**Background**

A diagnostics laboratory runs plate assays all day, and each plate must be washed several times between steps. Washing by hand pipette is slow and uneven. The laboratory needs a benchtop microplate washer for 96-well plates. It runs the machines itself, and its own technician cleans and repairs them.

**Goals**

- Take one standard plate: 12 x 8 wells at 9 mm pitch, footprint 127.76 x 85.48 mm nominal and up to 128.2 x 86.0 mm, 14.4 mm high, wells 6.4 mm across at the bottom. Filled, it weighs up to 0.3 kg.
- Put 300 microlitres into all 96 wells within 1.5 s.
- Empty every well, including the last when the others are already dry.
- Choose between four wash liquids, which stand in bottles beside the machine.
- Parts that touch samples come off by hand for cleaning.
- After a power failure, the plate can be freed by hand.

**Constraints**

- Bench space 520 wide, 580 deep and 240 mm high; mass at most 22 kg.
- 230 V mains, electrical load 150 W.
- Liquids are buffers, dilute bleach and dilute acid. No single stuck valve or burst hose may wet the mains parts.
- IEC 61010-1 applies. Where moving parts can trap a finger, the pressure stays below 50 N/cm2.
- A hand leaning with 50 N on the plate holder or the washing head does no damage.
- 500 machines a year.
- The maker is an instrument firm with machining, sheet metal, assembly and electronics test in house, and the usual suppliers for moulded, formed, cast and printed parts, tube, coatings and circuit boards.

## Design

**Ninety-six wells in a second and a half**

A fill is 96 x 0.3 = 28.8 mL. I size the liquid path for 1.6 L/min, or 26.7 mL/s, which takes 1.08 s. An eight-channel head stepping across twelve columns would need 12 x 1.08 = 13 s at the same flow per well, so every well gets its own filling and emptying tube.

**Move the plate or the head**

The plate must come out to be loaded, 141 mm in front of the tubes. A head that travelled this way would carry 1.7 kg, two 8 mm hoses and its leads. The plate and its carriage are 0.75 kg and need no hose. So the carriage moves along Y and the head only along Z.

The wet bay lies on the right, pumps and valves to its left, the main board on a shelf above the inlet valves, and the mains parts at the rear. A trough under the head lets the tubes prime and soak after a 50 mm descent. For this the carriage parks 12 mm forward of loading, under the deck's rim, leaving 4 mm between its rear edge and the head's guard.

**Keeping 192 tubes over their wells**

The two tubes of a well stand 3.2 mm apart. An emptying tube is 1.1 mm thick, so its far side lies 1.6 + 0.55 = 2.15 mm from the well's centre, against a radius of 3.2. A nominal plate can shift 0.36 mm in its pocket, and slotted dowel holes add about 0.1. That leaves roughly half a millimetre, of which a tube's 0.05 mm play in its 8 mm deep hole can take about half by leaning; the whole chain of tolerances must be worked out before release.

Bolting both axes to the 2 mm chassis floor would let its sag tilt one against the other. Instead both are dowelled to one milled 9.4 mm aluminium plate on three studs. Beam and column are cut from the same 70 x 45 x 8 channel and milled where they locate.

A rail under the plate would sit in the spills. I put it outside the tub, 112 mm from the plate's centre, and reach over the tub's wall with a 7 mm aluminium slide. A hand pressing 50 N on the carriage's far edge acts 194 mm from the rail. With the weight of carriage and plate that is 10.5 N m, or about 880 N taken across the 12 mm rail, whose carriage is rated at 3.72 kN. At the slide's drip groove, 32 x 6 mm, the stress is about 49 MPa.

**Pushing and lifting with little force**

Bringing 0.75 kg to 300 mm/s in 50 ms takes 4.5 N. The Y motor's 0.26 N m on a 6.37 mm pulley radius gives 41 N at standstill; the drive is rated at 20 N moving. It has no brake, so the carriage can be pushed by hand.

Head and carrier weigh 17 N, and guide friction brings the lift to about 18 N. The Z motor has 0.42 N m at 1.7 A. A fixed resistor holds it to 0.5 A, or 0.124 N m. Through a 4 mm lead at 32 per cent efficiency this stalls at 62 N, and at 44 per cent, freshly greased, at 86 N.

The carrier only rests on the lead nut. When the tubes land, the nut runs on, and after 1 mm a light barrier stops the downward steps. The same looseness answers the power failure: a hand lifts the head 16 mm off the nut. Even after the 22 mm descent into the wells and that 1 mm of overrun, the tips then clear a 14.4 mm plate by 4.6 mm.

**Pressure in, suction out**

A pump in the liquid line would pulse and be one more wetted machine to repair. A small air pump stays dry and pressurises the bottles to 30 kPa. Four normally closed valves choose the liquid. The air vent valve is open at rest, so the bottles lose their pressure when the power goes.

At 278 microlitres a second, friction in a filling tube of 0.5 mm bore and 15.5 mm length is 2.8 kPa. The whole path takes an estimated 25 kPa, which leaves little reserve.

For the last wet well, lifting water 50 mm takes 0.49 kPa and breaking its meniscus in a 0.6 mm bore 4 x 0.072 / 0.0006 = 0.48 kPa. A 32 L/min pump drawing air through all 96 tubes should hold about 2.1 kPa.

**A head that can be brushed out**

One bonded block would be tight, but nobody could clean it. The head is three PET plates. Lid and middle plate enclose the waste chamber; the dispense plate below has eight 5 mm channels, plugged at both ends. The emptying tubes pass freely through it, so it slides off.

The emptying tubes stand 4 mm above the chamber's floor. Its 7,560 mm2 hold 30 mL below their mouths, more than one whole fill.

The head slides on two 8 mm pins. A lever with a spiral hook draws it the last 1.5 mm onto two O-rings. A 50 N push at the middle of the head's front, 172 mm from the docking face, plus its weight, gives 9.5 N m, or 94 MPa in each pin.

**Where a spill goes**

A folded stainless tub lies under the whole bay and falls 1.5 degrees to its drain. A level switch shuts the dispense valve without the controller. If that fails too, an overflow pipe of 16 mm bore passes 1.6 L/min at 4.4 mm of head, with its lip 14 mm below the lowest rim, and shows the fault on the bench.

The mains parts stand in their own steel bay under a sloping stainless lid that laps over its walls. The liquid valves' blocks are PP, which stands bleach and acid.

**Hoses and leads**

Two hoses pass under the tub and rise in slack loops to the carrier. No two barbs face each other in line, so each hose can be bent aside and pulled off. Every valve, the air pump and the fan have their own fuse and plug on the main board. The 24 V leads leave the mains bay through a grommet.

**Shapes for 500 a year**

The cover is one 3 mm ABS shell, thermoformed on a one-sided tool and routed; its sides lean 3 degrees to release. Panels are laser-cut and folded, with studs and nuts clinched in. Plates, blocks and axis parts are milled from stock or sawn extrusion, so holes come from few directions and pockets have cutter radii. Rails, motors, pumps, valves, couplers, screen and supply are bought.

**Building it and opening it again**

Pumps and valve blocks go onto the chassis first, then the mains bay. Both axes are built aside on their plate and lowered in as one. Tub, fluid panel, shelf and board follow, then hoses, leads and cover.

For service the cover comes off after nine screws, and its display lead has slack for that. The power supply is wired through a window behind the mains inlet. Head, trough and drain strainer come out without tools.

**Check against the brief**

- Plate, 96 wells: met for the footprint, up to 128.2 x 86.0 in a pocket of 128.4 x 86.2 mm; the tubes' room in the wells isn't shown yet.
- Fill in 1.5 s: 1.08 s at design flow; to be tested, as are evenness and the 25 kPa estimate.
- Last well emptied: 2.1 against 1.0 kPa; to be tested.
- Four liquids: met, by four couplers and four valves.
- Cleaning by hand: met for head and trough, which come off; missed for the dock and the waste hose, valves and pump behind it, which also carry sample and are rinsed in place. Taking the head's plates apart needs a hex key. I know no cheap cure for either, so I ask you: will rinsing in place and a hex key do for your technician? If not, both must change before release; the model still has the waste path that is rinsed in place and the head that needs a hex key.
- Plate freed without power: met, 4.6 mm clear.
- Size: met without the finger lid named below, 469 x 519 x 210 mm over the screw heads against 520 x 580 x 240.
- Mass: met without that lid, 20 kg of the 22 allowed, from adding up the pieces.
- 230 V, 150 W: pumps, valves, fan and electronics take 120 W together, leaving 30 W for the motors and the supply's own losses; to be measured.
- Liquids: stainless tubes need rinsing after bleach; endurance to be tested. The carriage is still bare aluminium and its slide only anodised; bleach and acid attack both, so both must get a coating that resists them.
- Mains kept dry: to be tested with a burst hose and a stuck valve.
- Finger pressure: met under the hood where the carrier's top is flat: 69 N on 12 x 17 mm gives 34 N/cm2. Missed at the emptying tubes' 1.1 mm tips, which can rest on a finger with 17 N, and at five small faces: the latch pin's 8 mm head, rising to the hood's edge with 69 N, gives at least 137, the lock sensor's top, 8 x 11.5 mm of it under the hood's lip, gives 75, the lock hook's top, about 55 mm2 of it under the same lip, gives about 125, the guard's 2 mm edge under 17 N gives 71, and the deck's 3 mm rim under the carriage's 26 N peak gives 72, or 114 if the stalled motor reaches its 41 N. Before release a clear lid over the bay and the hood's mouth, which the model still lacks, must keep fingers from all six, with a switch that cuts both motors without the controller when it opens. It costs a hand movement per plate, and its room under 240 mm, open and shut, has to be worked out.
- 50 N hand load: met in the slide, 49 MPa where 6061-T6 yields at about 275, and in the pins for a push at the middle of the head's front, 94 where 303 yields at about 240. A push at its corner can, if the head twists, put 73 N on one pin, or about 260 MPa; how the pins share it must be worked out, and they need more thickness or harder steel if it doesn't hold. The plastic joints are to be tested.
- Holding the head without power relies on thread friction and motor detent, since I left out a brake; to be tested with fresh grease. The head must be shown to stay up before release, because hands will reach under it with its motor cut.
- IEC 61010-1 otherwise: not shown; earth bond, insulation, heating and single faults are to be tested.
- 500 a year: the hours per machine, with 192 tubes to glue in, aren't worked out yet.

design.py (build123d, millimetres) builds the pieces and their assembly, and ends with product, the parts list, where each made piece names the folder of its shop programs. Its other words: bodies: what moves as one, the first standing still; joins: how the copies of a body hold; joints: a tree, each at 0 in the pose drawn; after: joints that move first; holds_by: the pair that keeps a setting, or hand, or load; stops: copies that meet at the end of a range; couples: gears, screws, belts and cables; cables: drawn only; order: each copy with the way it comes from, and how far; show: about six seconds of the product at work; comes_out: pulls right out; yearly: how many are made in a year; spec: the ratings, loads, sizes and flows of such a product; drives: what moves each axis; tools: tool points with their payload; unit: two parts of one bought reducer or screw. Part 1 of 4:

FILE: design.py
"""Benchtop microplate washer with four inlets and a 96-well head. x to the right, y to the rear, z up."""

import functools
import math

from build123d import *


# ---------------------------------------------------------------- cover
WIDTH, DEPTH, HEIGHT = 466, 517, 210
FRONT_Y = 7.5  # front rim; the nose stands out to y = 0
RIM_Z = 12
DRAFT = 3
WALL = 3
EDGE_R = 5
DECK_Z, CONSOLE_Z, CONSOLE_X = 105, 174, 246
SLOPE_FOOT_Y, SLOPE_TOP_Y = 184, 352
HOOD_FOOT_Y, HOOD_FRONT_Y, HOOD_CREASE_Y = 336, 346, 414
HOOD_FOOT_X, HOOD_TOP_X = 243, 251
BAY_LEFT, BAY_RIGHT, BAY_FRONT, BAY_R = 262, 443, 29, 3.5
MOUTH_Z, ARCH_W, ARCH_H = 190, 40, 3.5  # opening in the hood, and its arch over the latch
MOUTH_TILT = 45  # the opening is routed at this slant
HOOD_LIP, HOOD_LIP_PAST, HOOD_LIP_EDGE = (18, 15), 4, 1  # deep and high; past the opening's sides; its chamfer
VENTS, VENT_PITCH, VENT_W, VENT_X, VENT_Y, VENT_Z = 10, 20, 5, 352, 502, 159
SIDE_NOTCH = (318, 476, 113)  # from, to, height: bares the fluid panel
REAR_NOTCH = (44, 282, 148)  # bares the rear panel
NOTCH_R = 6
COVER_SCREW_Y, COVER_SCREW_X, COVER_SCREW_Z = (50, 280, 494), (24, 304, 440), 30  # in the sides and the rear
NOSE_LEFT, NOSE_RIGHT, NOSE_TOP_Z, NOSE_PROUD = 78, 462, 100, 12
NOSE_H, NOSE_LOW, NOSE_WALL, GLUE_LINE = 70, 7, 2, 0.1
FILM = 0.5  # surround and label

# ---------------------------------------------------------------- touchscreen
SCREEN_X, SCREEN_UP = 124.5, 90.5  # its middle; up is measured along the slope
SURROUND, SURROUND_WINDOW, SCREEN_WINDOW = (215, 139), (122, 92), (116, 86)
SCREEN_MODULE, SCREEN_GASKET_T = (134, 102, 7.5), 2.1  # 5.7 inch; the foam is squeezed to 1.5
SCREEN_BRACKET, SCREEN_POST = (172, 112), 9
DISPLAY_BOARD, DISPLAY_BOARD_Y, DISPLAY_POST = (100, 60), 20, 6

# ---------------------------------------------------------------- chassis and panels
FOOT_H, CHASSIS_T, PANEL_T, LINER_T, BOARD_T = 15, 2, 1.5, 1, 1.6
FLOOR_Z = FOOT_H + CHASSIS_T
CHASSIS_TOP_Z, CHASSIS_CORNER, CHASSIS_RELIEF = 40, 10, 6.5
FLANGE_GAP_Y, FLANGE_GAP_X = (306, 484), (34, 292)  # the chassis' flange is cut away at both notches
WEEP_D, WEEP_HOLES = 6, ((100, 390), (168, 153), (250, 467), (298, 448), (360, 100), (430, 400))  # a leak runs out onto the bench
ENCODER_WELL = 38  # the floor is cut away under both encoders, so that no puddle reaches them
STUDS = {"Panel stud": 10, "Block stud": 15, "Stage stud": 20, "Mount stud": 6, "Liner stud": 10}  # M4, clinched into the chassis: all is fixed from above
LIP, LIP_SCREW = 21, 13  # a panel's foot, and its studs, from the panel's outer face
FLUID_PANEL_X, FLUID_PANEL_Y, FLUID_LIP_Y, FLUID_STUD_Y = 11, (308, 496), (326, 481), (318, 489)
REAR_PANEL_Y, REAR_PANEL_X, REAR_PANEL_TOP_Z, REAR_STUD_X = 504, (36, 452), 157, (60, 200, 275, 440)
PARTITION_Y, PARTITION_X, PARTITION_FOOT_X, PARTITION_TOP_Z, PARTITION_STUD_X = 460, (208, 452), (278, 444), 155, (290, 360, 432)
JOGGLE_X, JOGGLE, SEAM = 258, 12, 0.2  # behind the inlet the partition stands forward, for receptacles and their leads
AIR_SLOT, AIR_SLOTS, AIR_SLOT_PITCH, AIR_SLOT_AT = (24, 4), 10, 8, (482, 94)  # in both ends of the mains bay
DRIP_T, DRIP_FALL, DRIP_EAVE, DRIP_STEP_X, DRIP_SKIRT_Z = 1, 3, 2, 272, (140, 151)  # the mains bay's lid; it falls to the front, in degrees
DRIP_SCREW_X, DRIP_SCREW_Z = (235, 435), 147
SERVICE_AT, SERVICE_WINDOW, INLET_PLATE, INLET_PLATE_SCREWS = (265, 77), (90, 74), (112, 86), (101, 60)  # bares all the supply's terminals
GROMMET, GROMMET_Z, RECEPTACLE_L = (8, 12, 16, 2), 145.5, 21  # bore, hole, flange and its thickness; an insulated receptacle on a 4.8 tab
SHELF_Z, SHELF_X, SHELF_Y, SHELF_LEG_Y, SHELF_TAB_X = 120, (12, 204), 343, (404, 462), (40, 190)
SHELF_TAB_SCREWS, SHELF_TAB_Z, SOCKET_WAY = (60, 170), 108, 13
MAIN_BOARD, MAIN_BOARD_AT, MAIN_POST = (184, 154), (109, 423), 8
USB_X, STACKER_X, STACKER_LOCKS = 70, 125, (25, 9.12)  # DE-9: its board locks apart, and from its face
INLET_AT, INLET_CUTOUT, INLET_SCREW = (245, 70), (27.5, 47.5), 20  # IEC 60320 C14 with switch and fuse
FAN_AT, FAN_S, FAN_T, FAN_PITCH = (162, 66), 60, 25, 50
SUPPLY_AT, SUPPLY, SUPPLY_HOLES = (367.5, 88.5), (159, 97, 30), (117, 77)
EARTH_STUDS, EARTH_WASHER = ((221, 459), (221, 473)), (4.1, 7.6, 0.9)  # the inlet's earth has the first to itself; DIN 127

# ---------------------------------------------------------------- bay
BAY_X, LOAD_Y, WASH_Y = 355, 103, 244  # centreline; middles of the loading place and of the probes
LINER_X, LINER_Y, LINER_TOP_Z, LINER_LOW_Z = (258, 445), (20, 352), 100, 82  # it reaches under the whole opening and the dock
LEDGE_W, LEDGE_NECK, LEDGE_FALL, LEDGE_GAPS = 19, 5, 10, ((10, 57), (243, 266), (328, 360))  # the strip left of the carriage; it falls into the tub
LEDGE_HOLE, LEDGE_HOLE_X, LEDGE_HOLE_Y = 3, 11, (77, 147, 218, 232)
LINER_Z, LINER_FALL = 50, 1.5  # its underside at the front, and its fall to there in degrees
WELD_PIN, PIN_HOLE, LINER_PIN_Y, LINER_PIN_Z = (4, 10), 5, (60, 300), 65
LUG, LUG_HOLE, LUG_Y, LINER_PILLAR = (13, 20, 25), 7, (70, 320), 30
DRAIN_AT, DRAIN_HOLE, DRAIN_DROP, STRAINER = (330, 10), 8, 8, (14, 7, 1)  # from the liner's front; the strainer's diameter, height and slots
TUB_SWITCH_AT, TUB_SWITCH_D, TUB_SWITCH_L, TUB_SWITCH_TIP = (300, 28), 10, 13, 11  # trips at 0.3 L
OVERFLOW_AT, OVERFLOW_PIPE, OVERFLOW_LIP = (431, 315), (18, 1, 24), 10  # diameter, wall, length; clear of all drips
OVERFLOW_HOSE, OVERFLOW_HOSE_TOP = (17, 21, 48), -2  # bore, outside, length; stretched over the pipe
TROUGH, TROUGH_WALL, TROUGH_Z = (122, 92, 27), 5, 61
TROUGH_DEEP, TROUGH_WEIR, TROUGH_PIN_X, TROUGH_FOOT, TROUGH_FEET = 15.5, (24, 2), 40, (12, 8), (96, 72)

# ---------------------------------------------------------------- stage plate, the common frame of both axes
STAGE_T, STAGE_WASHER, STAGE_R, STAGE_SINK = 9.4, (4.3, 12, 1.6), 4, (8, 5.4)
STAGE_PLAN = [(180, 19), (278, 19), (278, 45), (260, 63), (260, 177), (411, 328), (411, 450), (378, 450), (378, 406), (342, 406), (342, 450), (313, 450),
              (313, 368), (285, 340), (233, 340), (233, 286), (197, 286), (197, 340), (180, 340), (180, 290), (162, 272), (162, 252), (180, 234)]
STAGE_STUDS, STAGE_DOWEL = ((267, 28), (173, 262), (400, 440)), (4, 12)  # on three points, the chassis can sag without twisting it
DOWEL_SLOT = (0.03, 0.6)  # the second dowel of a pair stands in a slot: its play across, and its travel toward the first

# ---------------------------------------------------------------- plate and carriage
PLATE_POCKET = (128.4, 86.2)  # ANSI/SLAS 1 footprint, for plates up to 128.2 x 86
WELL_PITCH, WELL_COLUMNS, WELL_ROWS = 9, 12, 8  # ANSI/SLAS 4, 96 wells
CARRIAGE, CARRIAGE_FLOOR, PLATE_SEAT, CARRIAGE_RIM = (164, 132, 10), 4, 6, 2.5
GRIP_GAP = (98, 48)  # between the corner blocks
POCKET_RELIEF, POCKET_LEAD = 7, 1
FLOOR_HOLE, FLOOR_HOLE_PITCH, FLOOR_HOLE_FRONT = 2.5, (22.5, 16.5), (-8, -56)
BLOCK_SLOT_AT, BLOCK_SLOT, BLOCK_HOLES = (72, -33), (9, 5), ((78, 43), (78, 48))

# ---------------------------------------------------------------- Y stage, about the rail's seat at the loading place
CHANNEL_W, CHANNEL_H, CHANNEL_T, CHANNEL_FACED = 70, 45, 8, 1  # beam and column are one extrusion
CHANNEL_DEEP, CHANNEL_WEB = CHANNEL_H - 2 * CHANNEL_FACED, CHANNEL_T - CHANNEL_FACED
Y_RAIL_X, Y_RANGE = 243, (-12, 146)  # the guide lies under the deck, outside the tub
Y_BEAM_X, Y_BEAM_Y, Y_BEAM_SCREW_Y, Y_BEAM_DOWEL_Y = -23, (-81, 231), (-60, 95, 215), (-25, 170)
Y_HOSE_GAP = (-7, 78, 16)  # from, to, height
Y_RAIL_L, Y_RAIL_MID = 275, 64.5
RAILS = {  # miniature profile rails with long blocks
    12: dict(high=8, waist=10, pitch=25, top=13, gap=3, block_w=27, block_l=45.4, steel_l=32.4, holes=20, deep=3.5),
    15: dict(high=10, waist=12.6, pitch=40, top=16, gap=4, block_w=32, block_l=58.8, steel_l=43.4, holes=25, deep=4),
}
BELT_X, IDLER_Y, Y_MOTOR_Y, BELT_Z, TENSION = -28, -63, 202, 12.5, 4
BELT_PITCH, BELT_W, PULLEY_TEETH, BELT_BACK, BELT_LAND = 2, 6, 20, 0.376, 0.254  # GT2
PULLEY_R = PULLEY_TEETH * BELT_PITCH / (2 * math.pi)
BELT_TEETH = round(2 * (Y_MOTOR_Y - IDLER_Y) / BELT_PITCH) + PULLEY_TEETH
IDLER_W, IDLER_SPACER = 9, 8
SLIDE_T, SLIDE_BAR, SLIDE_PAD = 7, (31, 48, 58), 16
SLIDE_DAM, SLIDE_DRIP = ((17, 20), 4), ((21, 25), 1)  # from and to, and height or depth; both lie over the tub
SLIDE_FACE_X = -21.25  # the belt's back lies on it
SLIDE_LUG = -SLIDE_FACE_X - RAILS[12]["block_w"] / 2, 11  # thick and deep; it bears on the block's side and so squares the carriage to the rail
SLIDE_SCREW_X, SLIDE_SCREW_Y, SLIDE_DOWEL_Y, SLIDE_DOWEL = 40, (-52, -30, 30, 52), (-41, 41), (3, 8)
CLAMP_T, CLAMP_SCREWS, CLAMP_VANE = 5, ((-9, -7), (9, -7)), (10, 7)
CLAMP_BED, CLAMP_GROOVE, CLAMP_TEETH = 0.65, (1.4, 1.45), 15
BUMPER_D, BUMPER_H, BUMPER_CORE, Y_BUMPER_X = 8, 10, 5, -11  # the block strikes its side and squeezes it against a steel spacer
BARRIER, BARRIER_SLOT, BARRIER_BEAM, BARRIER_HOLES = (16, 19, 6), (8, 9), 3.5, ((-4, -14), (4, -14))  # fork light barrier, from its tips
Y_BARRIER_Y = -30.5
MOTOR_S, MOTOR_PITCH, MOTOR_PILOT, Y_MOTOR_L, Z_MOTOR_L = 42.3, 31, 22, 34, 40  # NEMA 17
ENCODER_D, ENCODER_L = 30, 12

# ---------------------------------------------------------------- Z stage, about the column's face at the chassis' floor
COLUMN_Y, COLUMN_H, Z_RANGE, FLOAT = 394, 173, (-50, 1), 16  # without power a hand lifts the head by its float, until the probes are out of the wells
Z_RAIL_X, Z_RAIL_L, Z_RAIL_MID, Z_BLOCK_Z, Z_BUMPER_X = -20.5, 120, 108, 133, -8
SCREW_X, SCREW_Y, SCREW_D, SCREW_L, SCREW_LEAD = 5, 30, 8, 100, 4  # Tr8 x 4 (P2)
COLUMN_SLOT, COLUMN_SCREW_Y, COLUMN_DOWEL_Y = (16, 75, 148), (12, 34), 23
COLUMN_SKIM, SKIM_R = 0.5, 8.5  # milled off the inside, where the motor shelf lies
Z_MOTOR_Z, MOTOR_SHELF_T, MOTOR_SHELF_REAR, MOTOR_SHELF_SCREW_Y = 55, 8, 54, (-7, 7)
NUT_Z, NUT_FLANGE, NUT_BODY, NUT_PITCH = 129, (28, 4), (10.2, 11), 20  # top of the flange
ARM_W, ARM_T, ARM_ROOT, ARM_VANE, ARM_TAIL = 14, 9, (14, -6, 20), (4, 28), 20
FLOAT_SPACER, FLOAT_PLAY, VANE_T, VANE_BODY, VANE_TONGUE, PINCH_TRIP = 6, 0.6, 6, 30, (4, 27), 1
LONG_FORK = 10  # by which the pinch barrier's fork is deeper than the others, to take the tongue for all of the float
ARM_SCREW_Z, Z_BARRIER_Z = (0, 14), 153
CARRIER, CARRIER_T, CARRIER_LAND, CARRIER_SINK, BARB_WAY = (168, 40, 50), 6, 1, 3.2, 15.5  # milled from 50 x 50 x 8 angle
LOCK_SENSOR, LOCK_SENSOR_X, LOCK_SENSOR_GAP, LOCK_SENSOR_HOLES = (8, 20, 5), 6, 1, ((0, 7), (0, 15))
MANIFOLD_D, MANIFOLD_H = 37, 18
MANIFOLD_SCREWS = ((-68, 10), (68, 10), (-22, 23), (22, 23))  # from the docking face

# ---------------------------------------------------------------- head, about the middle of the probes, under the aspirate plate
HEAD_Z, HEAD_W, HEAD_FRONT, HEAD_REAR, HEAD_R = 161, 168, -81, 91, 2.5
LID_T, ASPIRATE_T, LABEL = 6, 15, (160, 98)
DISPENSE_X, DISPENSE_DEEP, DISPENSE_T = (-72, 62), 102, 15
CHAMBER, CHAMBER_DEEP, CHAMBER_BAY = (105, 71), 7, (61, 22)
CHANNEL_D, CHANNEL_PLUG, FEED_Y = 5, (6, 8, 8.4, 2), 33  # dispense channels; their plugs: thread, length, head
SEAL_PATH, SEAL_R, SEAL_CORD, SEAL_GROOVE = (129, 80), 6, 2, (2.7, 1.6)
PROBE_SHIFT, PROBE_PLAY, PROBE_WAY, PROBE_LEAD = 1.6, 0.05, 1.4, 0.3  # epoxy is drawn into the play
ASPIRATE_PROBE, DISPENSE_PROBE = (1.1, 0.25, 50), (0.9, 0.2, 15.5)  # diameter, wall, length
STANDPIPE = 4  # the aspirate tubes stand so far above the chamber's floor, which holds 30 mL before any runs back
DISPENSE_SEAT = (4, 0.6)  # depth to the shoulder that sets the tip's height, and the orifice behind it
ASPIRATE_TIP, DISPENSE_TIP = ASPIRATE_T - CHAMBER_DEEP + STANDPIPE - ASPIRATE_PROBE[2], DISPENSE_SEAT[0] - DISPENSE_T - DISPENSE_PROBE[2]
PORT_X, PORT_Z, DISPENSE_PORT, ASPIRATE_PORT = 57, 7, 6, 7
O_RING, RING_GRIP = (8, SEAL_CORD), 0.2  # at the ports and the feed
DOCK_PIN_X, DOCK_PIN, DOCK_NOSE, DOCK_THREAD, DOCK_SEAT, DOCK_PLAY, DOCK_SLOT = 43, (8, 90), (5, 12), (5, 10), 3, 0.05, 0.4
MAGNET_X, SENSOR_D, SENSOR_L, BUSH_D = 75, 6, 30, 5
STACK_SCREWS, STACK_SINK = [(x, y) for x in (-78, -24, 24, 78) for y in (-45, 45)] + [(-78, 0), (78, 0)], 4.5
DISPENSE_SCREWS, STACK_DOWELS = [(x, y) for x in (-66, 34) for y in (-45, 45)], ((0, -45), (0, 45))
LID_REAR_SCREWS, LID_FRONT_SCREWS = ((-70, 79), (70, 79)), ((-62, -69), (62, -69))
GUARD_T, GUARD_DROP, GUARD_RETURN = 2, 18, 60
GUARD_SCREWS = ((-61, 12), (61, 12), (-51, 7), (51, 7))
PIVOT_AT, LATCH_Y, LATCH_D, LATCH_HEAD = (8, 65), 99, 5, (8, 1.4)
LATCH_SHANK, PRESS_GRIP, LATCH_NECK = 4, 0.03, 5.2
LEVER_T, LEVER_HUB, LEVER_TAB = 3.4, 7, (-64, -16, 3, 8, 10)
PIVOT_D, LEVER_WASHER, WAVE_WASHER = 8, (14, 1), (8.2, 14, 0.15, 0.6)  # bore, outside, sheet, working height
HOOK_W, HOOK_SWEEP, HOOK_DRAW, LEVER_SWING = 5, 13, 1.5, 60
PEG, PEG_R, PEG_ANGLE, PEG_SLOT = (4, 8), 18, 112, 4.2

# ---------------------------------------------------------------- fluids
G_EIGHTH, G_PITCH, G_CORE, G_DEEP = 9.728, 0.907, 8.8, 8.5  # G1/8
VALVE_BLOCK, VALVE_PITCH, GALLERY_D, GALLERY_Z = (44, 126, 30), 30, 7, 18
VALVE, VALVE_BASE, VALVE_PORT_X, VALVE_PORT, VALVE_SCREWS = (36, 24, 40), 6, 7, 6, ((-14, -8), (14, 8))
INLET_BLOCK_AT, WASH_BLOCK_AT, BLOCK_LEDGE, BLOCK_STUD_X, INSERT = (151, 387), (133, 153), (14, 6), -12, (4, 6)
COUPLER_Y, WASTE_Y, LEVEL_Z, AIR_Z, COUPLER_D, AIR_WINDOW, AIR_SCREW_Y = 415, 337, 64, 100, 12, 22, (-30, 30)
AIR_BLOCK, REGULATOR_Y, RELIEF_Y, GAUGE_Y, VENT_VALVE_Y = (24, 126, 36), -35, -10, 13, 43
AIR_HOSE, DRAIN_HOSE, LIQUID_HOSE = 4, 6, 8  # bores
BARB_HEX, BARB_L, HOSE_OD = (13, 5), 17, {AIR_HOSE: 6, DRAIN_HOSE: 9, LIQUID_HOSE: 12}
BARB_TIP, COUPLER_PROUD, COUPLER_THREAD, REGULATOR_L, GAUGE_LEAD = BARB_HEX[1] + BARB_L, 11, 10, 40, (8.5, 32.5)
DRAIN_BODY, ELBOW_BODY, PUMP_HEAD, AIR_PUMP_PORTS = 12, 10, 14, (16, 20)
PUMP_MOUNT, MOUNT_THREAD, MOUNT_STUD, PUMP_BASE_T = (15, 15), 5, 10, 2
PUMPS = {  # crankcase side, motor diameter and length, mounting holes in x and y, the head's side, hose bore
    "waste": dict(case=64, motor=(58, 85), holes=((-41, 126), 23), side=-1, hose=LIQUID_HOSE),
    "air": dict(case=42, motor=(38, 44), holes=((-27, 58), 25), side=1, hose=AIR_HOSE),
}
WASTE_PUMP_AT, AIR_PUMP_AT = (45, 172), (250, 378)

# ---------------------------------------------------------------- standard sizes
PITCH = {3: 0.5, 4: 0.7, 5: 0.8, 6: 1, G_EIGHTH: G_PITCH}
CORE = {3: 2.5, 4: 3.3, 5: 4.2, 6: 5, G_EIGHTH: G_CORE}
CLEAR = {3: 3.4, 4: 4.5, 5: 5.5}
CLINCH = {3: (4.2, 6.3, 1.5), 4: (5.4, 7.9, 2), 5: (6.4, 8.7, 2)}  # hole, body, height
HEADS = {  # diameter, height, key
    "ISO4762": {3: (5.5, 3, 2.5), 4: (7, 4, 3), 5: (8.5, 5, 4)},
    "ISO7380": {3: (5.7, 1.65, 2), 4: (7.6, 2.2, 2.5), 5: (9.5, 2.75, 3)},
    "ISO10642": {3: (6.72, 1.86, 2), 4: (8.96, 2.48, 2.5)},
    "ISO7045": {3: (5.6, 2.4, 0)},
}
NUT_M4, FLANGE_NUT, RING_T, FOOT_SEAT, RAIL_SINK = (7, 3.2), (10, 0.8, 4.6), 0.75, 4.2, 4.5
CAP_SINK, POST_D = 6, 4.2  # M3: counterbore, clinch standoff
CONE_SINK = {CLEAR[d]: head[0] for d, head in HEADS["ISO10642"].items()}  # by the hole under it
DRILL_POINT, LEAD_IN = 140, 0.4
UP, DOWN, LEFT, RIGHT, FORE, AFT = (0, 0, 0), (180, 0, 0), (0, -90, 0), (0, 90, 0), (90, 0, 0), (-90, 0, 0)  # turns that point z this way


def lean(z):
    """How far the cover's sides stand in from its rim at height z."""
    return (z - RIM_Z) * math.tan(math.radians(DRAFT))


def liner_floor(y):
    """Height of the liner's floor, inside."""
    return LINER_Z + (y - LINER_Y[0]) * math.tan(math.radians(LINER_FALL)) + LINER_T


def corners(x, y, middle=(0, 0)):
    return [(middle[0] + i * x / 2, middle[1] + j * y / 2) for i in (-1, 1) for j in (-1, 1)]


def row(count, pitch, middle=0):
    return [middle + (k - (count - 1) / 2) * pitch for k in range(count)]


def polar(r, angle):
    return r * math.cos(math.radians(angle)), r * math.sin(math.radians(angle))


def level(points, z):
    return [(x, y, z) for x, y in points]


# ---------------------------------------------------------------- places worked out from the sizes
SLOPE = math.degrees(math.atan2(CONSOLE_Z - DECK_Z, SLOPE_TOP_Y - SLOPE_FOOT_Y))
SCREEN = Location((SCREEN_X, SLOPE_FOOT_Y, DECK_Z), (SLOPE, 0, 0)) * Pos(0, SCREEN_UP, 0)
SCREEN_POSTS, SCREEN_SCREWS = corners(156, 96), corners(120, 90)
BRACKET_Z = -WALL - SCREEN_POST - PANEL_T
DISPLAY_POSTS = corners(DISPLAY_BOARD[0] - 10, DISPLAY_BOARD[1] - 10)
DISPLAY_BOARD_ON = SCREEN * Location((0, DISPLAY_BOARD_Y, BRACKET_Z + PANEL_T - DISPLAY_POST), DOWN)
NOSE = Location(((NOSE_LEFT + NOSE_RIGHT) / 2, FRONT_Y + lean(NOSE_TOP_Z), NOSE_TOP_Z), (90 - DRAFT, 0, 0)) * Pos(0, 0, GLUE_LINE)
MOUTH_Y = HOOD_FOOT_Y + (HOOD_FRONT_Y - HOOD_FOOT_Y) * (MOUTH_Z - DECK_Z) / (HEIGHT - DECK_Z)
MOUTH = Plane(Location((BAY_X, MOUTH_Y, MOUTH_Z), (MOUTH_TILT, 0, 0)))
HOOD_LEAN, MOUTH_RUN = (HOOD_FRONT_Y - HOOD_FOOT_Y) / (HEIGHT - DECK_Z), math.tan(math.radians(MOUTH_TILT))  # in y, for 1 in z
MOUTH_DROP = WALL * math.hypot(1, HOOD_LEAN) / (MOUTH_RUN + HOOD_LEAN)  # of the routed edge, through the wall
HOOD_LIP_ON = Location((BAY_X, MOUTH_Y + MOUTH_DROP * MOUTH_RUN + GLUE_LINE, MOUTH_Z - MOUTH_DROP), FORE)
COVER_SCREWS = [Location((x, y, COVER_SCREW_Z), (0, turn, 0)) for x, turn in ((lean(COVER_SCREW_Z), DRAFT - 90), (WIDTH - lean(COVER_SCREW_Z), 90 - DRAFT)) for y in COVER_SCREW_Y]
COVER_SCREWS += [Location((x, DEPTH - lean(COVER_SCREW_Z), COVER_SCREW_Z), (DRAFT - 90, 0, 0)) for x in COVER_SCREW_X]

STAGE_Z = FLOOR_Z + STAGE_WASHER[2] + STAGE_T
Y_STAGE = Pos(Y_RAIL_X, LOAD_Y, STAGE_Z + CHANNEL_DEEP)
SLIDE = Y_STAGE * Pos(0, 0, RAILS[12]["top"])
CARRIAGE_ON = Pos(BAY_X, LOAD_Y, SLIDE.position.Z + SLIDE_T)
CLAMP = Y_STAGE * Plane((SLIDE_FACE_X, 0, BELT_Z), (0, 1, 0), (1, 0, 0)).location
Y_MOTOR = Y_STAGE * Location((BELT_X, Y_MOTOR_Y, -CHANNEL_WEB), (0, 0, 180))
PULLEY = Y_MOTOR * Pos(0, 0, CHANNEL_WEB + BELT_Z - 11.5)
IDLER = Y_STAGE * Location((BELT_X, IDLER_Y, BELT_Z), (0, 0, 180 / PULLEY_TEETH))
Y_BARRIER = Pos(SLIDE_FACE_X - CLAMP_T / 2, Y_BARRIER_Y, 0)
Y_RAIL_HOLES = [(0, y) for y in row(Y_RAIL_L // RAILS[12]["pitch"], RAILS[12]["pitch"], Y_RAIL_MID)]
Y_BUMPERS = [(Y_BUMPER_X, end + side * (RAILS[12]["block_l"] + BUMPER_D) / 2) for end, side in zip(Y_RANGE, (-1, 1))]
Y_BEAM_FEET = [(Y_BEAM_X + x, y) for x in row(2, CHANNEL_W - CHANNEL_T) for y in Y_BEAM_SCREW_Y]
Y_BEAM_DOWELS = [(Y_BEAM_FEET[-1][0], y) for y in Y_BEAM_DOWEL_Y]
MOTOR_HOLES = corners(MOTOR_PITCH, MOTOR_PITCH)

Z_STAGE = Pos(BAY_X, COLUMN_Y, FLOOR_Z)
HEAD = Pos(BAY_X, WASH_Y, HEAD_Z)
HEAD_TOP = ASPIRATE_T + LID_T
CARRIER_ON = Pos(BAY_X, COLUMN_Y - RAILS[15]["top"], HEAD_Z + HEAD_TOP)
MANIFOLD = HEAD * Pos(0, HEAD_REAR, PORT_Z)
MANIFOLD_TOP = HEAD_TOP - CARRIER_T - PORT_Z
NUT = Z_STAGE * Pos(SCREW_X, SCREW_Y, NUT_Z)
ARM_REACH = SCREW_Y + RAILS[15]["top"]
Z_MOTOR = Z_STAGE * Location((SCREW_X, SCREW_Y, Z_MOTOR_Z), (0, 0, 180))
Z_BARRIER = Location((SCREW_X, 0, Z_BARRIER_Z), FORE) * Rot(0, 0, 180)
PINCH_BARRIER = Location((0, ARM_TAIL, ARM_T + FLOAT - PINCH_TRIP + BARRIER_BEAM - LONG_FORK), AFT) * Rot(0, 0, 180)
FLOAT_SCREWS = [(0, y) for y in row(2, NUT_PITCH)]
Z_RAIL_HOLES = [(Z_RAIL_X, z) for z in row(Z_RAIL_L // RAILS[15]["pitch"], RAILS[15]["pitch"], Z_RAIL_MID)]
Z_BUMPERS = [(Z_BUMPER_X, Z_BLOCK_Z + end + side * (RAILS[15]["block_l"] + BUMPER_D) / 2) for end, side in zip(Z_RANGE, (-1, 1))]
COLUMN_FOOT_Z, COLUMN_INSIDE = STAGE_Z - FLOOR_Z, CHANNEL_W - 2 * (CHANNEL_T - COLUMN_SKIM)
COLUMN_FEET, COLUMN_DOWELS = ([(x, y) for x in row(2, (CHANNEL_W + COLUMN_INSIDE) / 2) for y in ys] for ys in (COLUMN_SCREW_Y, [COLUMN_DOWEL_Y]))
BEAM_SEATS, COLUMN_SEATS = ((level(dowels, z), STAGE_DOWEL[0], STAGE_DOWEL[1] / 2 + 1) for dowels, z in ((Y_BEAM_DOWELS, -CHANNEL_DEEP), (COLUMN_DOWELS, COLUMN_FOOT_Z)))  # mouths, diameter, depth
CARRIAGE_SEAT_X = Y_RAIL_X + SLIDE_SCREW_X - BAY_X
CARRIAGE_SEATS = [(CARRIAGE_SEAT_X, y, 0) for y in SLIDE_DOWEL_Y], SLIDE_DOWEL[0], SLIDE_DOWEL[1] / 2 + 0.5
CARRIER_DROP = CARRIER_ON.position.Z - FLOOR_Z
Z_BLOCK_SCREWS = corners(RAILS[15]["holes"], RAILS[15]["holes"], (Z_RAIL_X, Z_BLOCK_Z - CARRIER_DROP))
ARM_SCREWS = [(SCREW_X, NUT_Z + z - CARRIER_DROP) for z in ARM_SCREW_Z]
DOCK_Y = MANIFOLD.position.Y - CARRIER_ON.position.Y
DOCK_PIN_OUT, DOCK_PIN_SEATS = DOCK_PIN[1] - DOCK_SEAT - MANIFOLD_D, [(x, -CARRIER_T, PORT_Z - HEAD_TOP) for x in row(2, 2 * DOCK_PIN_X)]
WELLS = [(x, y) for y in row(WELL_ROWS, WELL_PITCH) for x in row(WELL_COLUMNS, WELL_PITCH)]
ASPIRATE_PROBES = [(x, y + PROBE_SHIFT) for x, y in WELLS]
DISPENSE_PROBES = [(x, y - PROBE_SHIFT) for x, y in WELLS]
CHANNEL_ENDS = [[(x, y + PROBE_SHIFT - WELL_PITCH / 2, -DISPENSE_T / 2) for y in row(WELL_ROWS, WELL_PITCH)] for x in DISPENSE_X]
HEADER_ENDS = [Location((-PORT_X, y, -DISPENSE_T / 2), way) for y, way in zip(row(2, DISPENSE_DEEP), (FORE, AFT))]
PIVOT = HEAD * Pos(*PIVOT_AT, HEAD_TOP)
LATCH_REACH = math.hypot(PIVOT_AT[0], LATCH_Y - PIVOT_AT[1])
LATCH_ANGLE = math.degrees(math.atan2(LATCH_Y - PIVOT_AT[1], -PIVOT_AT[0]))
LOCK_SENSOR_ON = Pos(LOCK_SENSOR_X, PIVOT.position.Y + LATCH_REACH + LATCH_D / 2 + HOOK_W + LOCK_SENSOR_GAP - CARRIER_ON.position.Y, 0)  # behind the hook's tip

LINER_ON = Location((0, LINER_Y[0], LINER_Z), (LINER_FALL, 0, 0))
LINER_STUDS = [(LINER_X[1] + LUG_HOLE, y) for y in LUG_Y]
OVERFLOW = LINER_ON * Pos(*OVERFLOW_AT)
TROUGH_ON = Pos(BAY_X, WASH_Y, TROUGH_Z)
TROUGH_PINS = [(x, 0) for x in row(2, 2 * TROUGH_PIN_X)]
TROUGH_FOOT_Z = {y: liner_floor(WASH_Y + y + TROUGH_FOOT[1] / 2) - TROUGH_Z for y in row(2, TROUGH_FEET[1])}
VALVE_Y = row(4, VALVE_PITCH)
INLET_BLOCK = Pos(*INLET_BLOCK_AT, FLOOR_Z)
WASH_BLOCK = Location((*WASH_BLOCK_AT, FLOOR_Z), (0, 0, 180))
BLOCK_STUDS = [(BLOCK_STUD_X, y) for y in row(2, VALVE_BLOCK[1] + BLOCK_LEDGE[0])]
PORT_LEVEL = FLOOR_Z + GALLERY_Z
INLET_Y = [COUPLER_Y + y for y in VALVE_Y]
AIR_BLOCK_ON = Location((FLUID_PANEL_X + PANEL_T, COUPLER_Y, AIR_Z), RIGHT)
VENT_VALVE = Location((0, VENT_VALVE_Y, AIR_BLOCK[2]), (0, 0, 90))
VALVES = [block * Pos(0, y, VALVE_BLOCK[2]) for block in (INLET_BLOCK, WASH_BLOCK) for y in VALVE_Y] + [AIR_BLOCK_ON * VENT_VALVE]
PUMP_ON = {kind: Location((*place, FLOOR_Z + PUMP_MOUNT[1]), (0, 0, 90)) for kind, place in (("waste", WASTE_PUMP_AT), ("air", AIR_PUMP_AT))}
PUMP_FEET = [PUMP_ON[kind] * Pos(x, side * pump["holes"][1], 0) for kind, pump in PUMPS.items() for x in pump["holes"][0] for side in (-1, 1)]
FEET = [(x, y) for x in (46, WIDTH - 46) for y in (58, DEPTH - 75)]
FLUID_PANEL_FEET = [(FLUID_PANEL_X + LIP_SCREW, y) for y in FLUID_STUD_Y]
SHELF_SEATS = [(FLUID_PANEL_X + LIP_SCREW, y) for y in (385, 445)]
SHELF_FEET = [(SHELF_X[1] - LIP_SCREW, y) for y in (SHELF_LEG_Y[0] + 12, SHELF_LEG_Y[1] - 12)]
REAR_PANEL_FEET = [(x, REAR_PANEL_Y - LIP_SCREW) for x in REAR_STUD_X]
PARTITION_FEET = [(x, PARTITION_Y + LIP_SCREW) for x in PARTITION_STUD_X]
DRIP_FRONT_Y = (PARTITION_Y - JOGGLE, PARTITION_Y)
DRIP_SCREWS = [(x, y, DRIP_SCREW_Z) for x, y in zip(DRIP_SCREW_X, DRIP_FRONT_Y)]
INLET_PLATE_HOLES = corners(*INLET_PLATE_SCREWS, SERVICE_AT)
MAIN_BOARD_ON = Pos(*MAIN_BOARD_AT, SHELF_Z + MAIN_POST)
MAIN_POSTS = [(x, y) for x in (-71, 0, 71) for y in (-54, 48)]
SUPPLY_ON = Plane((SUPPLY_AT[0], PARTITION_Y + CHASSIS_T, SUPPLY_AT[1]), (-1, 0, 0), (0, 1, 0)).location
INLET_ON = Plane((INLET_AT[0], REAR_PANEL_Y + PANEL_T, INLET_AT[1]), (-1, 0, 0), (0, 1, 0)).location
FAN_ON = Location((FAN_AT[0], REAR_PANEL_Y - PANEL_T - FAN_T, FAN_AT[1]), AFT)


def carried(frame, points, z=0):
    """Points of a part's own plane, as they lie in what the part is fixed to."""
    return [tuple((frame * Pos(x, y, z)).position) for x, y in points]


STAGE_SCREWS, STAGE_DOWELS = ([p[:2] for p in carried(Y_STAGE, beam) + carried(Z_STAGE, column)] for beam, column in ((Y_BEAM_FEET, COLUMN_FEET), (Y_BEAM_DOWELS, COLUMN_DOWELS)))
BLOCK_FEET = [p[:2] for block in (INLET_BLOCK, WASH_BLOCK) for p in carried(block, BLOCK_STUDS)]
MOUNT_FEET = [tuple(foot.position)[:2] for foot in PUMP_FEET]
STUD_PLACES = {"Panel stud": FLUID_PANEL_FEET + SHELF_FEET + REAR_PANEL_FEET + PARTITION_FEET, "Block stud": BLOCK_FEET, "Stage stud": STAGE_STUDS, "Mount stud": MOUNT_FEET, "Liner stud": LINER_STUDS}

# Sockets of the main board, from its middle: along the front edge by x, along the right edge by y; the waste pump's lies at the left edge.
SOCKET_FRONT_Y, SOCKET_RIGHT_X, SOCKET_H, PUMP_SOCKET = -68, 83, 8, (-83, -30)
FRONT_SOCKETS = {**{f"level {k + 1}": -73 + 7.5 * k for k in range(5)}, "pressure": -34, "vent valve": -25, "display": -14.5,
                 **{f"valve {k + 1}": -4.5 + 7.5 * k for k in range(8)}, "Y home": 57, "tub level": 68}
RIGHT_SOCKETS = {"Y encoder": -55, "Y motor": -42, "Z home": -30.5, "air pump": -21, "Z motor": -9, "Z encoder": 5, "head": 16.5, "pinch": 26.5, "fan": 35.5, "supply": 61}
DISPLAY_SOCKET, FLEX_SOCKET = (-30, -21), (0, 23)
GROMMET_ON = Location((PARTITION_X[0], MAIN_BOARD_AT[1] + RIGHT_SOCKETS["supply"], GROMMET_Z), LEFT)


# ================================================================ features
HOLE_TABLE = []  # each hole as it is drawn: kind, mouth, way out, diameter, depth, blind
LOW = (Align.CENTER, Align.CENTER, Align.MIN)


def brick(xs, ys, zs, mode=Mode.ADD):
    with Locations((min(xs), min(ys), min(zs))):
        Box(*(abs(b - a) for a, b in (xs, ys, zs)), align=Align.MIN, mode=mode)


def rod(d, zs, places=((0, 0, 0),), mode=Mode.ADD):
    with Locations(*places), Locations((0, 0, min(zs))):
        Cylinder(d / 2, abs(zs[1] - zs[0]), align=LOW, mode=mode)


def prism(sketch, axis, span, mode=Mode.ADD):
    """A sketch drawn out along an axis; its own axes are the other two, in the order x, y, z."""
    plane, way = {"x": (Plane.YZ.offset(span[0]), (1, 0, 0)), "y": (Plane.XZ.offset(-span[0]), (0, 1, 0)), "z": (Plane.XY.offset(span[0]), (0, 0, 1))}[axis]
    extrude(plane * sketch, amount=span[1] - span[0], dir=way, mode=mode)


def outline(points, inset=0):
    with BuildSketch() as sketch:
        Polygon(*points, align=None)
        if inset:
            offset(amount=-inset, kind=Kind.INTERSECTION)
    return sketch.sketch


def rounded(w, h, r, middles=((0, 0),)):
    with BuildSketch() as sketch, Locations(*middles):
        RectangleRounded(w, h, r)
    return sketch.sketch


def hexagon(flats):
    with BuildSketch() as sketch:
        RegularPolygon(flats / 2, 6, major_radius=False)
    return sketch.sketch


def turned(profile):
    """A solid of revolution about z, from (radius, z)."""
    with BuildPart() as part:
        with BuildSketch(Plane.XZ):
            Polygon(*profile, align=None)
        revolve(axis=Axis.Z)
    return part.part


def tube(d, wall, length):
    with BuildPart() as part:
        with BuildSketch():
            Circle(d / 2)
            Circle(d / 2 - wall, mode=Mode.SUBTRACT)
        extrude(amount=length)
    return part.part


def bent(line, t):
    """Section of a sheet that lies left of the line, with bends of one thickness' radius."""
    points = [Vector(p) for p in line]
    ways = [(b - a).normalized() for a, b in zip(points, points[1:])]
    lefts = [Vector(-way.Y, way.X) for way in ways]
    other = [points[0] + lefts[0] * t, *(p + (a + b) * t / (1 + a.dot(b)) for p, a, b in zip(points[1:], lefts, lefts[1:])), points[-1] + lefts[-1] * t]
    with BuildSketch() as sketch:
        Polygon(*points, *other[::-1], align=None)
        for k in range(1, len(points) - 1):
            turns_left = ways[k - 1].cross(ways[k]).Z > 0
            for corner, outside in ((points[k], turns_left), (other[k], not turns_left)):
                fillet(sketch.vertices().sort_by_distance(corner)[0], 2 * t if outside else t)
    return sketch.sketch


def hole(kind, mouths, way, d, depth, blind, profile):
    places = [p if isinstance(p, Location) else Location(p, way) for p in mouths]
    HOLE_TABLE.extend((kind, tuple(p.position), tuple(Plane(p).z_dir), d, depth, blind) for p in places)
    end_r, end_z = profile[-1]
    point = end_r / math.tan(math.radians(DRILL_POINT / 2)) if blind else 0
    cutter = turned([(0, 0), *profile, (0, end_z - point)])
    with Locations(*places):
        add(cutter, mode=Mode.SUBTRACT)


def drilled(mouths, d, depth, way=UP, blind=False):
    hole("drill", mouths, way, d, depth, blind, [(d / 2, 0), (d / 2, -depth)])


def tapped(mouths, d, depth, way=UP, blind=True):
    """A blind thread is drilled three pitches deeper."""
    below = [(CORE[d] / 2, -depth), (CORE[d] / 2, -depth - 3 * PITCH[d])] if blind else []
    hole("tap", mouths, way, d, depth, blind, [(d / 2, 0), (d / 2, -depth), *below])


def reamed(mouths, d, depth, way=UP, blind=True):
    """With a lead-in; a blind one is drilled 1 deeper."""
    below = [(d / 2 - 0.1, -depth), (d / 2 - 0.1, -depth - 1)] if blind else []
    hole("ream", mouths, way, d, depth, blind, [(d / 2 + LEAD_IN, 0), (d / 2, -LEAD_IN), (d / 2, -depth), *below])


def dowel_seats(mouths, d, depth):
    """For a pair of dowels, from below: a reamed hole, and a slot that points at it, so that the distances of the two pieces needn't match."""
    (first, second), (play, travel) = mouths, DOWEL_SLOT
    reamed([first], d, depth, DOWN)
    drilled([second], d - 0.2, depth + 1, DOWN, blind=True)  # lets the end mill in
    with BuildSketch(Plane(second, Vector(second) - Vector(first), (0, 0, -1)).offset(-LEAD_IN)) as slot:
        SlotCenterToCenter(travel, d + play)
    extrude(slot.sketch, amount=LEAD_IN - depth, mode=Mode.SUBTRACT)
    extrude(slot.sketch, amount=LEAD_IN, taper=-45, mode=Mode.SUBTRACT)


def counterbored(mouths, d, depth, way=UP):
    hole("counterbore", mouths, way, d, depth, False, [(d / 2, 0), (d / 2, -depth)])


def bored(mouths, d, depth, way=UP):
    """With the boring head, which keeps its own axis beside a hole that is there."""
    hole("bore", mouths, way, d, depth, False, [(d / 2, 0), (d / 2, -depth)])


def spotted(mouths, d, way=UP):
    """A lead-in for a fine hole."""
    hole("spot", mouths, way, d, d / 2, False, [(d / 2, 0), (0.1, 0.1 - d / 2)])


def countersunk(mouths, d, depth, way=UP):
    """For screws to ISO 10642."""
    hole("countersink", mouths, way, d, depth, False, [(CONE_SINK[d] / 2, 0), (d / 2, (d - CONE_SINK[d]) / 2), (d / 2, -depth)])


# ================================================================ cover
def lump(side, front, wall, edge=EDGE_R):
    """What two outlines have in common, seen from the side and from the front, with round edges."""
    with BuildPart() as part:
        prism(outline(side, wall), "x", (-DEPTH, DEPTH))
        prism(outline(front, wall), "y", (-DEPTH, DEPTH + 1), Mode.INTERSECT)
        base = part.faces().sort_by(Axis.Z)[0].edges()
        fillet([e for e in part.edges() if e not in base], edge - wall)
    return part.part


@functools.cache
def cover_skin(wall=0):
    """The cover's outside, or with wall its inside; it runs on below the rim."""
    low, high = -10, HEIGHT + 20
    left, right = (lambda z: (lean(z), z)), (lambda z: (WIDTH - lean(z), z))
    front, rear = (lambda z: (FRONT_Y + lean(z), z)), (lambda z: (DEPTH - lean(z), z))
    console = lambda z: (CONSOLE_X + lean(CONSOLE_Z) - lean(z), z)
    hood_front = lambda z: (HOOD_FOOT_Y + (HOOD_FRONT_Y - HOOD_FOOT_Y) * (z - DECK_Z) / (HEIGHT - DECK_Z), z)
    hood_left = lambda z: (HOOD_FOOT_X + (HOOD_TOP_X - HOOD_FOOT_X) * (z - CONSOLE_Z) / (HEIGHT - CONSOLE_Z), z)
    slope_start = Vector(SLOPE_FOOT_Y, DECK_Z) - Vector(polar(40, SLOPE))
    with BuildPart() as skin:
        add(lump([front(low), (HOOD_CREASE_Y, low), (HOOD_CREASE_Y, DECK_Z), front(DECK_Z)], [left(low), right(low), right(high), left(high)], wall))  # deck
        add(lump([(slope_start.X, low), rear(low), rear(CONSOLE_Z), (SLOPE_TOP_Y, CONSOLE_Z), slope_start], [left(low), console(low), console(high), left(high)], wall))  # console
        add(lump([(SLOPE_TOP_Y + 8, low), rear(low), rear(CONSOLE_Z), (SLOPE_TOP_Y + 8, CONSOLE_Z)], corners_round(CONSOLE_X - 40, CONSOLE_X + 40, low, high), wall))  # runs the console's top into the hood
        add(lump([hood_front(low), rear(low), rear(CONSOLE_Z), (HOOD_CREASE_Y, HEIGHT), hood_front(HEIGHT)], [hood_left(low), right(low), right(high), hood_left(high)], wall))  # hood
    return skin.part


def corners_round(x0, x1, y0, y1):
    return [(x0, y0), (x1, y0), (x1, y1), (x0, y1)]


def bay_opening():
    length = HOOD_FOOT_Y - 10 - BAY_FRONT
    return rounded(BAY_RIGHT - BAY_LEFT, length, BAY_R, [((BAY_LEFT + BAY_RIGHT) / 2, BAY_FRONT + length / 2)])


def hood_mouth():
    """The opening in the hood, seen along the slant at which it is routed."""
    left, right, low = BAY_LEFT - BAY_X, BAY_RIGHT - BAY_X, -90
    with BuildSketch() as sketch:
        with BuildLine():
            Polyline((-ARCH_W / 2, 0), (left, 0), (left, low), (right, low), (right, 0), (ARCH_W / 2, 0))
            ThreePointArc((ARCH_W / 2, 0), (0, ARCH_H * math.sin(math.radians(MOUTH_TILT))), (-ARCH_W / 2, 0))
        make_face()
        fillet([v for v in sketch.vertices() if abs(v.X) > ARCH_W], BAY_R)
    return sketch.sketch


def notch(start, end, height):
    return rounded(end - start, 2 * height, NOTCH_R, [((start + end) / 2, 0)])


def make_cover():
    with BuildPart() as cover:
        add(cover_skin())
        add(cover_skin(WALL), mode=Mode.SUBTRACT)
        split(bisect_by=Plane.XY.offset(RIM_Z))
        prism(bay_opening(), "z", (DECK_Z - 10, DECK_Z + 10), Mode.SUBTRACT)
        extrude(MOUTH.offset(10) * hood_mouth(), amount=85, dir=-MOUTH.z_dir, mode=Mode.SUBTRACT)
        extrude(Plane(SCREEN) * rounded(*SCREEN_WINDOW, BAY_R), amount=2 * WALL, both=True, mode=Mode.SUBTRACT)
        countersunk([SCREEN * Pos(x, y, 0) for x, y in SCREEN_POSTS], CLEAR[3], WALL)  # the surround hides them
        prism(notch(*SIDE_NOTCH), "x", (-1, 20), Mode.SUBTRACT)
        prism(notch(*REAR_NOTCH), "y", (DEPTH - 20, DEPTH + 1), Mode.SUBTRACT)
        with BuildSketch(Plane.XZ.offset(-VENT_Y)):
            with Locations(*[(x, (VENT_Z + HEIGHT) / 2) for x in row(VENTS, VENT_PITCH, VENT_X)]):
                SlotCenterToCenter(HEIGHT - VENT_Z, VENT_W, rotation=90)
        extrude(amount=-20, mode=Mode.SUBTRACT)
        drilled(COVER_SCREWS, CLEAR[4], WALL)
    return cover.part


def make_hood_lip():
    """Cemented behind the hood's edge and flush with it, so that the rising carrier meets a finger with a broad, level face. y is up, z to the front."""
    deep, high = HOOD_LIP
    with BuildPart() as lip:
        prism(outline([(0, 0), (0, -deep), (high, -deep), (high, -high * HOOD_LEAN)]), "x", (BAY_LEFT - BAY_X - HOOD_LIP_PAST, BAY_RIGHT - BAY_X + HOOD_LIP_PAST))
        with BuildSketch():  # the arch runs on through it
            with BuildLine():
                ThreePointArc((-ARCH_W / 2, 0), (0, ARCH_H * MOUTH_RUN / (MOUTH_RUN + HOOD_LEAN)), (ARCH_W / 2, 0))
                Line((ARCH_W / 2, 0), (-ARCH_W / 2, 0))
            make_face()
        extrude(amount=deep, dir=(0, 0, -1), mode=Mode.SUBTRACT)
        chamfer(lip.faces().sort_by(Axis.Z)[0].edges(), HOOD_LIP_EDGE)
    return lip.part


def nose_skin(wall=0):
    """z points out of the cover's front, y up it; the top rim lies on y = 0."""
    half, low, high, flare = (NOSE_RIGHT - NOSE_LEFT) / 2, -8, NOSE_PROUD + 8, math.tan(math.radians(5))
    side = [(-NOSE_H + low * 0.5, low), (-low * 0.35, low), (-NOSE_PROUD * 0.35, NOSE_PROUD), (-NOSE_H + NOSE_LOW * 0.5, NOSE_LOW)]
    return lump(side, [(-half + low * flare, low), (half - low * flare, low), (half - high * flare, high), (-half + high * flare, high)], wall, 4)

def make_nose():
    with BuildPart() as nose:
        add(nose_skin())
        add(nose_skin(NOSE_WALL), mode=Mode.SUBTRACT)
        split(bisect_by=Plane.XY)
    return nose.part


def make_screen_surround():
    with BuildPart() as surround:
        prism(rounded(*SURROUND, 1), "z", (0, FILM))
        prism(rounded(*SURROUND_WINDOW, 3), "z", (0, FILM), Mode.SUBTRACT)
    return surround.part


def make_screen_gasket():
    with BuildPart() as gasket:
        prism(rounded(*SCREEN_MODULE[:2], 2), "z", (0, SCREEN_GASKET_T))
        prism(rounded(SCREEN_WINDOW[0] + 3, SCREEN_WINDOW[1] + 3, 3), "z", (0, SCREEN_GASKET_T), Mode.SUBTRACT)
    return gasket.part


def make_screen_bracket():
    """Comes off its pillars from inside, with the screen and its board."""
    with BuildPart() as bracket:
        prism(rounded(*SCREEN_BRACKET, 4), "z", (0, PANEL_T))
        prism(rounded(40, 14, 3, [(0, -24)]), "z", (0, PANEL_T), Mode.SUBTRACT)  # for the screen's flat cable
        drilled([(x, y + DISPLAY_BOARD_Y, PANEL_T) for x, y in DISPLAY_POSTS], POST_D, PANEL_T)
        drilled(level(SCREEN_POSTS + SCREEN_SCREWS, PANEL_T), CLEAR[3], PANEL_T)
    return bracket.part


def board(size, posts):
    with BuildPart() as pcb:
        prism(rounded(*size, 2), "z", (0, BOARD_T))
        drilled(level(posts, BOARD_T), 3.2, BOARD_T)
    return pcb.part


def make_display_board():
    return board(DISPLAY_BOARD, DISPLAY_POSTS)


def make_main_board():
    return board(MAIN_BOARD, MAIN_POSTS + [(x, MAIN_BOARD[1] / 2 - STACKER_LOCKS[1]) for x in row(2, STACKER_LOCKS[0], STACKER_X - MAIN_BOARD_AT[0])])


# ================================================================ sheet metal
def make_chassis():
    """A tray whose flanges lean in with the cover's walls."""
    low, top = (lean(z) + WALL / math.cos(math.radians(DRAFT)) for z in (FOOT_H, CHASSIS_TOP_Z))
    tray = lambda a, b: bent([(a + top, CHASSIS_TOP_Z), (a + low, FOOT_H), (b - low, FOOT_H), (b - top, CHASSIS_TOP_Z)], CHASSIS_T)
    end = low + CHASSIS_CORNER
    with BuildPart() as chassis:
        prism(tray(0, WIDTH), "y", (FRONT_Y + end, DEPTH - end))
        prism(tray(FRONT_Y, DEPTH), "x", (end, WIDTH - end))
        brick((0, low + CHASSIS_RELIEF), FLANGE_GAP_Y, (0, DECK_Z), Mode.SUBTRACT)
        brick(FLANGE_GAP_X, (DEPTH - low - CHASSIS_RELIEF, DEPTH), (0, DECK_Z), Mode.SUBTRACT)
        drilled([p * Pos(0, 0, 0.5 - WALL) for p in COVER_SCREWS], CLINCH[4][0], CHASSIS_T + 1)
        drilled(level(FEET, FLOOR_Z), CLINCH[5][0], CHASSIS_T)
        drilled(level([*EARTH_STUDS, *(p for places in STUD_PLACES.values() for p in places)], FLOOR_Z), 4, CHASSIS_T)
        drilled(level(WEEP_HOLES, FLOOR_Z), WEEP_D, CHASSIS_T)
        drilled([(motor.position.X, motor.position.Y, FLOOR_Z) for motor in (Y_MOTOR, Z_MOTOR)], ENCODER_WELL, CHASSIS_T)
        spout = (OVERFLOW * Pos(0, 0, FLOOR_Z - OVERFLOW.position.Z)).position
        drilled([(spout.X, spout.Y, FLOOR_Z)], OVERFLOW_HOSE[1] + 2, CHASSIS_T)
    return chassis.part


def make_fluid_panel():
    x, lip = FLUID_PANEL_X, FLUID_PANEL_X + LIP
    with BuildPart() as panel:
        prism(bent([(lip, SHELF_Z), (x, SHELF_Z), (x, FLOOR_Z), (lip, FLOOR_Z)], PANEL_T), "y", FLUID_PANEL_Y)
        for ys in zip(FLUID_PANEL_Y, FLUID_LIP_Y):  # a socket passes the top lip, to the nuts
            brick((x, lip), ys, (SHELF_Z - 3 * PANEL_T, SHELF_Z), Mode.SUBTRACT)
        drilled([(x, y, z) for y in (WASTE_Y, *INLET_Y) for z in (PORT_LEVEL, LEVEL_Z)], COUPLER_D + 0.2, PANEL_T, LEFT)
        drilled([(x, y, AIR_Z) for y in INLET_Y], AIR_WINDOW, PANEL_T, LEFT)  # the air couplers seal on the block itself
        drilled([(x, COUPLER_Y + y, AIR_Z) for y in AIR_SCREW_Y], CLEAR[4], PANEL_T, LEFT)
        drilled(level(FLUID_PANEL_FEET, FLOOR_Z + PANEL_T), CLEAR[4], PANEL_T)
        drilled(level(SHELF_SEATS, SHELF_Z), CLINCH[4][0], PANEL_T)
    return panel.part


def make_rear_panel():
    """It runs on behind the whole mains bay, so that the cover's notch leads nowhere live."""
    y, ports_z = REAR_PANEL_Y, SHELF_Z + MAIN_POST + BOARD_T
    through = (y - PANEL_T, y)
    with BuildPart() as panel:
        prism(bent([(y - LIP, FLOOR_Z), (y, FLOOR_Z), (y, REAR_PANEL_TOP_Z)], PANEL_T), "x", REAR_PANEL_X)
        prism(rounded(*SERVICE_WINDOW, 3, [SERVICE_AT]), "y", through, Mode.SUBTRACT)
        prism(rounded(14, 13, 1, [(USB_X, ports_z + 5.5)]), "y", through, Mode.SUBTRACT)  # USB type B
        prism(rounded(33, 14, 1, [(STACKER_X, ports_z + 6.3)]), "y", through, Mode.SUBTRACT)  # DE-9
        with BuildSketch(Plane.XZ.offset(-y)):  # fan grille
            for z in row(9, 6):
                with Locations((FAN_AT[0], FAN_AT[1] + z)):
                    SlotOverall(round(2 * math.sqrt(27.5**2 - z**2)), 4)
        extrude(amount=PANEL_T, mode=Mode.SUBTRACT)
        drilled([(x, y, z) for x, z in corners(FAN_PITCH, FAN_PITCH, FAN_AT)], CLEAR[5], PANEL_T, AFT)
        drilled([(x, y, z) for x, z in INLET_PLATE_HOLES], CLINCH[3][0], PANEL_T, AFT)
        drilled([(x, y, SHELF_TAB_Z) for x in SHELF_TAB_SCREWS], CLEAR[4], PANEL_T, AFT)
        drilled(level(REAR_PANEL_FEET, FLOOR_Z + PANEL_T), CLEAR[4], PANEL_T)
    return panel.part


def make_inlet_plate():
    """Shuts the rear panel's window, through which the supply is wired. The inlet gets its receptacles before the plate is screwed on; the cover hides two of the screws."""
    outside = REAR_PANEL_Y + PANEL_T
    with BuildPart() as plate:
        prism(rounded(*INLET_PLATE, 3, [SERVICE_AT]), "y", (REAR_PANEL_Y, outside))
        prism(rounded(*INLET_CUTOUT, 2, [INLET_AT]), "y", (REAR_PANEL_Y, outside), Mode.SUBTRACT)
        drilled([(INLET_AT[0] + x, outside, INLET_AT[1]) for x in row(2, 2 * INLET_SCREW)], CLINCH[3][0], PANEL_T, AFT)
        drilled([(x, outside, z) for x, z in INLET_PLATE_HOLES], CLEAR[3], PANEL_T, AFT)
    return plate.part


def make_partition():
    """With the rear panel it walls in the mains inlet, the earth studs and the supply, which it carries. No opening faces the hoses."""
    (left, right), y, rear, t = PARTITION_X, PARTITION_Y, REAR_PANEL_Y - PANEL_T - SEAM, CHASSIS_T
    with BuildPart() as partition:
        prism(bent([(left, rear), (left, y - JOGGLE), (JOGGLE_X, y - JOGGLE), (JOGGLE_X + JOGGLE, y), (right, y), (right, rear)], t), "z", (FLOOR_Z, PARTITION_TOP_Z))
        brick((PARTITION_FOOT_X[0] - t, PARTITION_FOOT_X[1] + t), (y, y + t), (FLOOR_Z, FLOOR_Z + 3 * t), Mode.SUBTRACT)  # reliefs of the foot's bend
        prism(bent([(y, FLOOR_Z + 3 * t), (y, FLOOR_Z), (y + LIP, FLOOR_Z)], t), "x", PARTITION_FOOT_X)
        brick(PARTITION_X, (REAR_PANEL_Y - LIP - 0.5, rear), (FLOOR_Z, FLOOR_Z + 2 * PANEL_T), Mode.SUBTRACT)  # steps over the rear panel's foot
        with BuildSketch(Plane.YZ.offset(left)), Locations(AIR_SLOT_AT), GridLocations(1, AIR_SLOT_PITCH, 1, AIR_SLOTS):
            SlotOverall(*AIR_SLOT)
        extrude(amount=right - left, mode=Mode.SUBTRACT)
        drilled([GROMMET_ON], GROMMET[1], t)
        drilled(DRIP_SCREWS, CLINCH[4][0], t, FORE)
        drilled([(x, y, z) for x, z in corners(*SUPPLY_HOLES, SUPPLY_AT)], CLEAR[3], t, FORE)
        drilled(level(PARTITION_FEET, FLOOR_Z + t), CLEAR[4], t)
    return partition.part


def drip_lid_z(y):
    """Height of the drip lid's underside."""
    return PARTITION_TOP_Z + DRIP_T + (y - DRIP_FRONT_Y[0]) * math.tan(math.radians(DRIP_FALL))
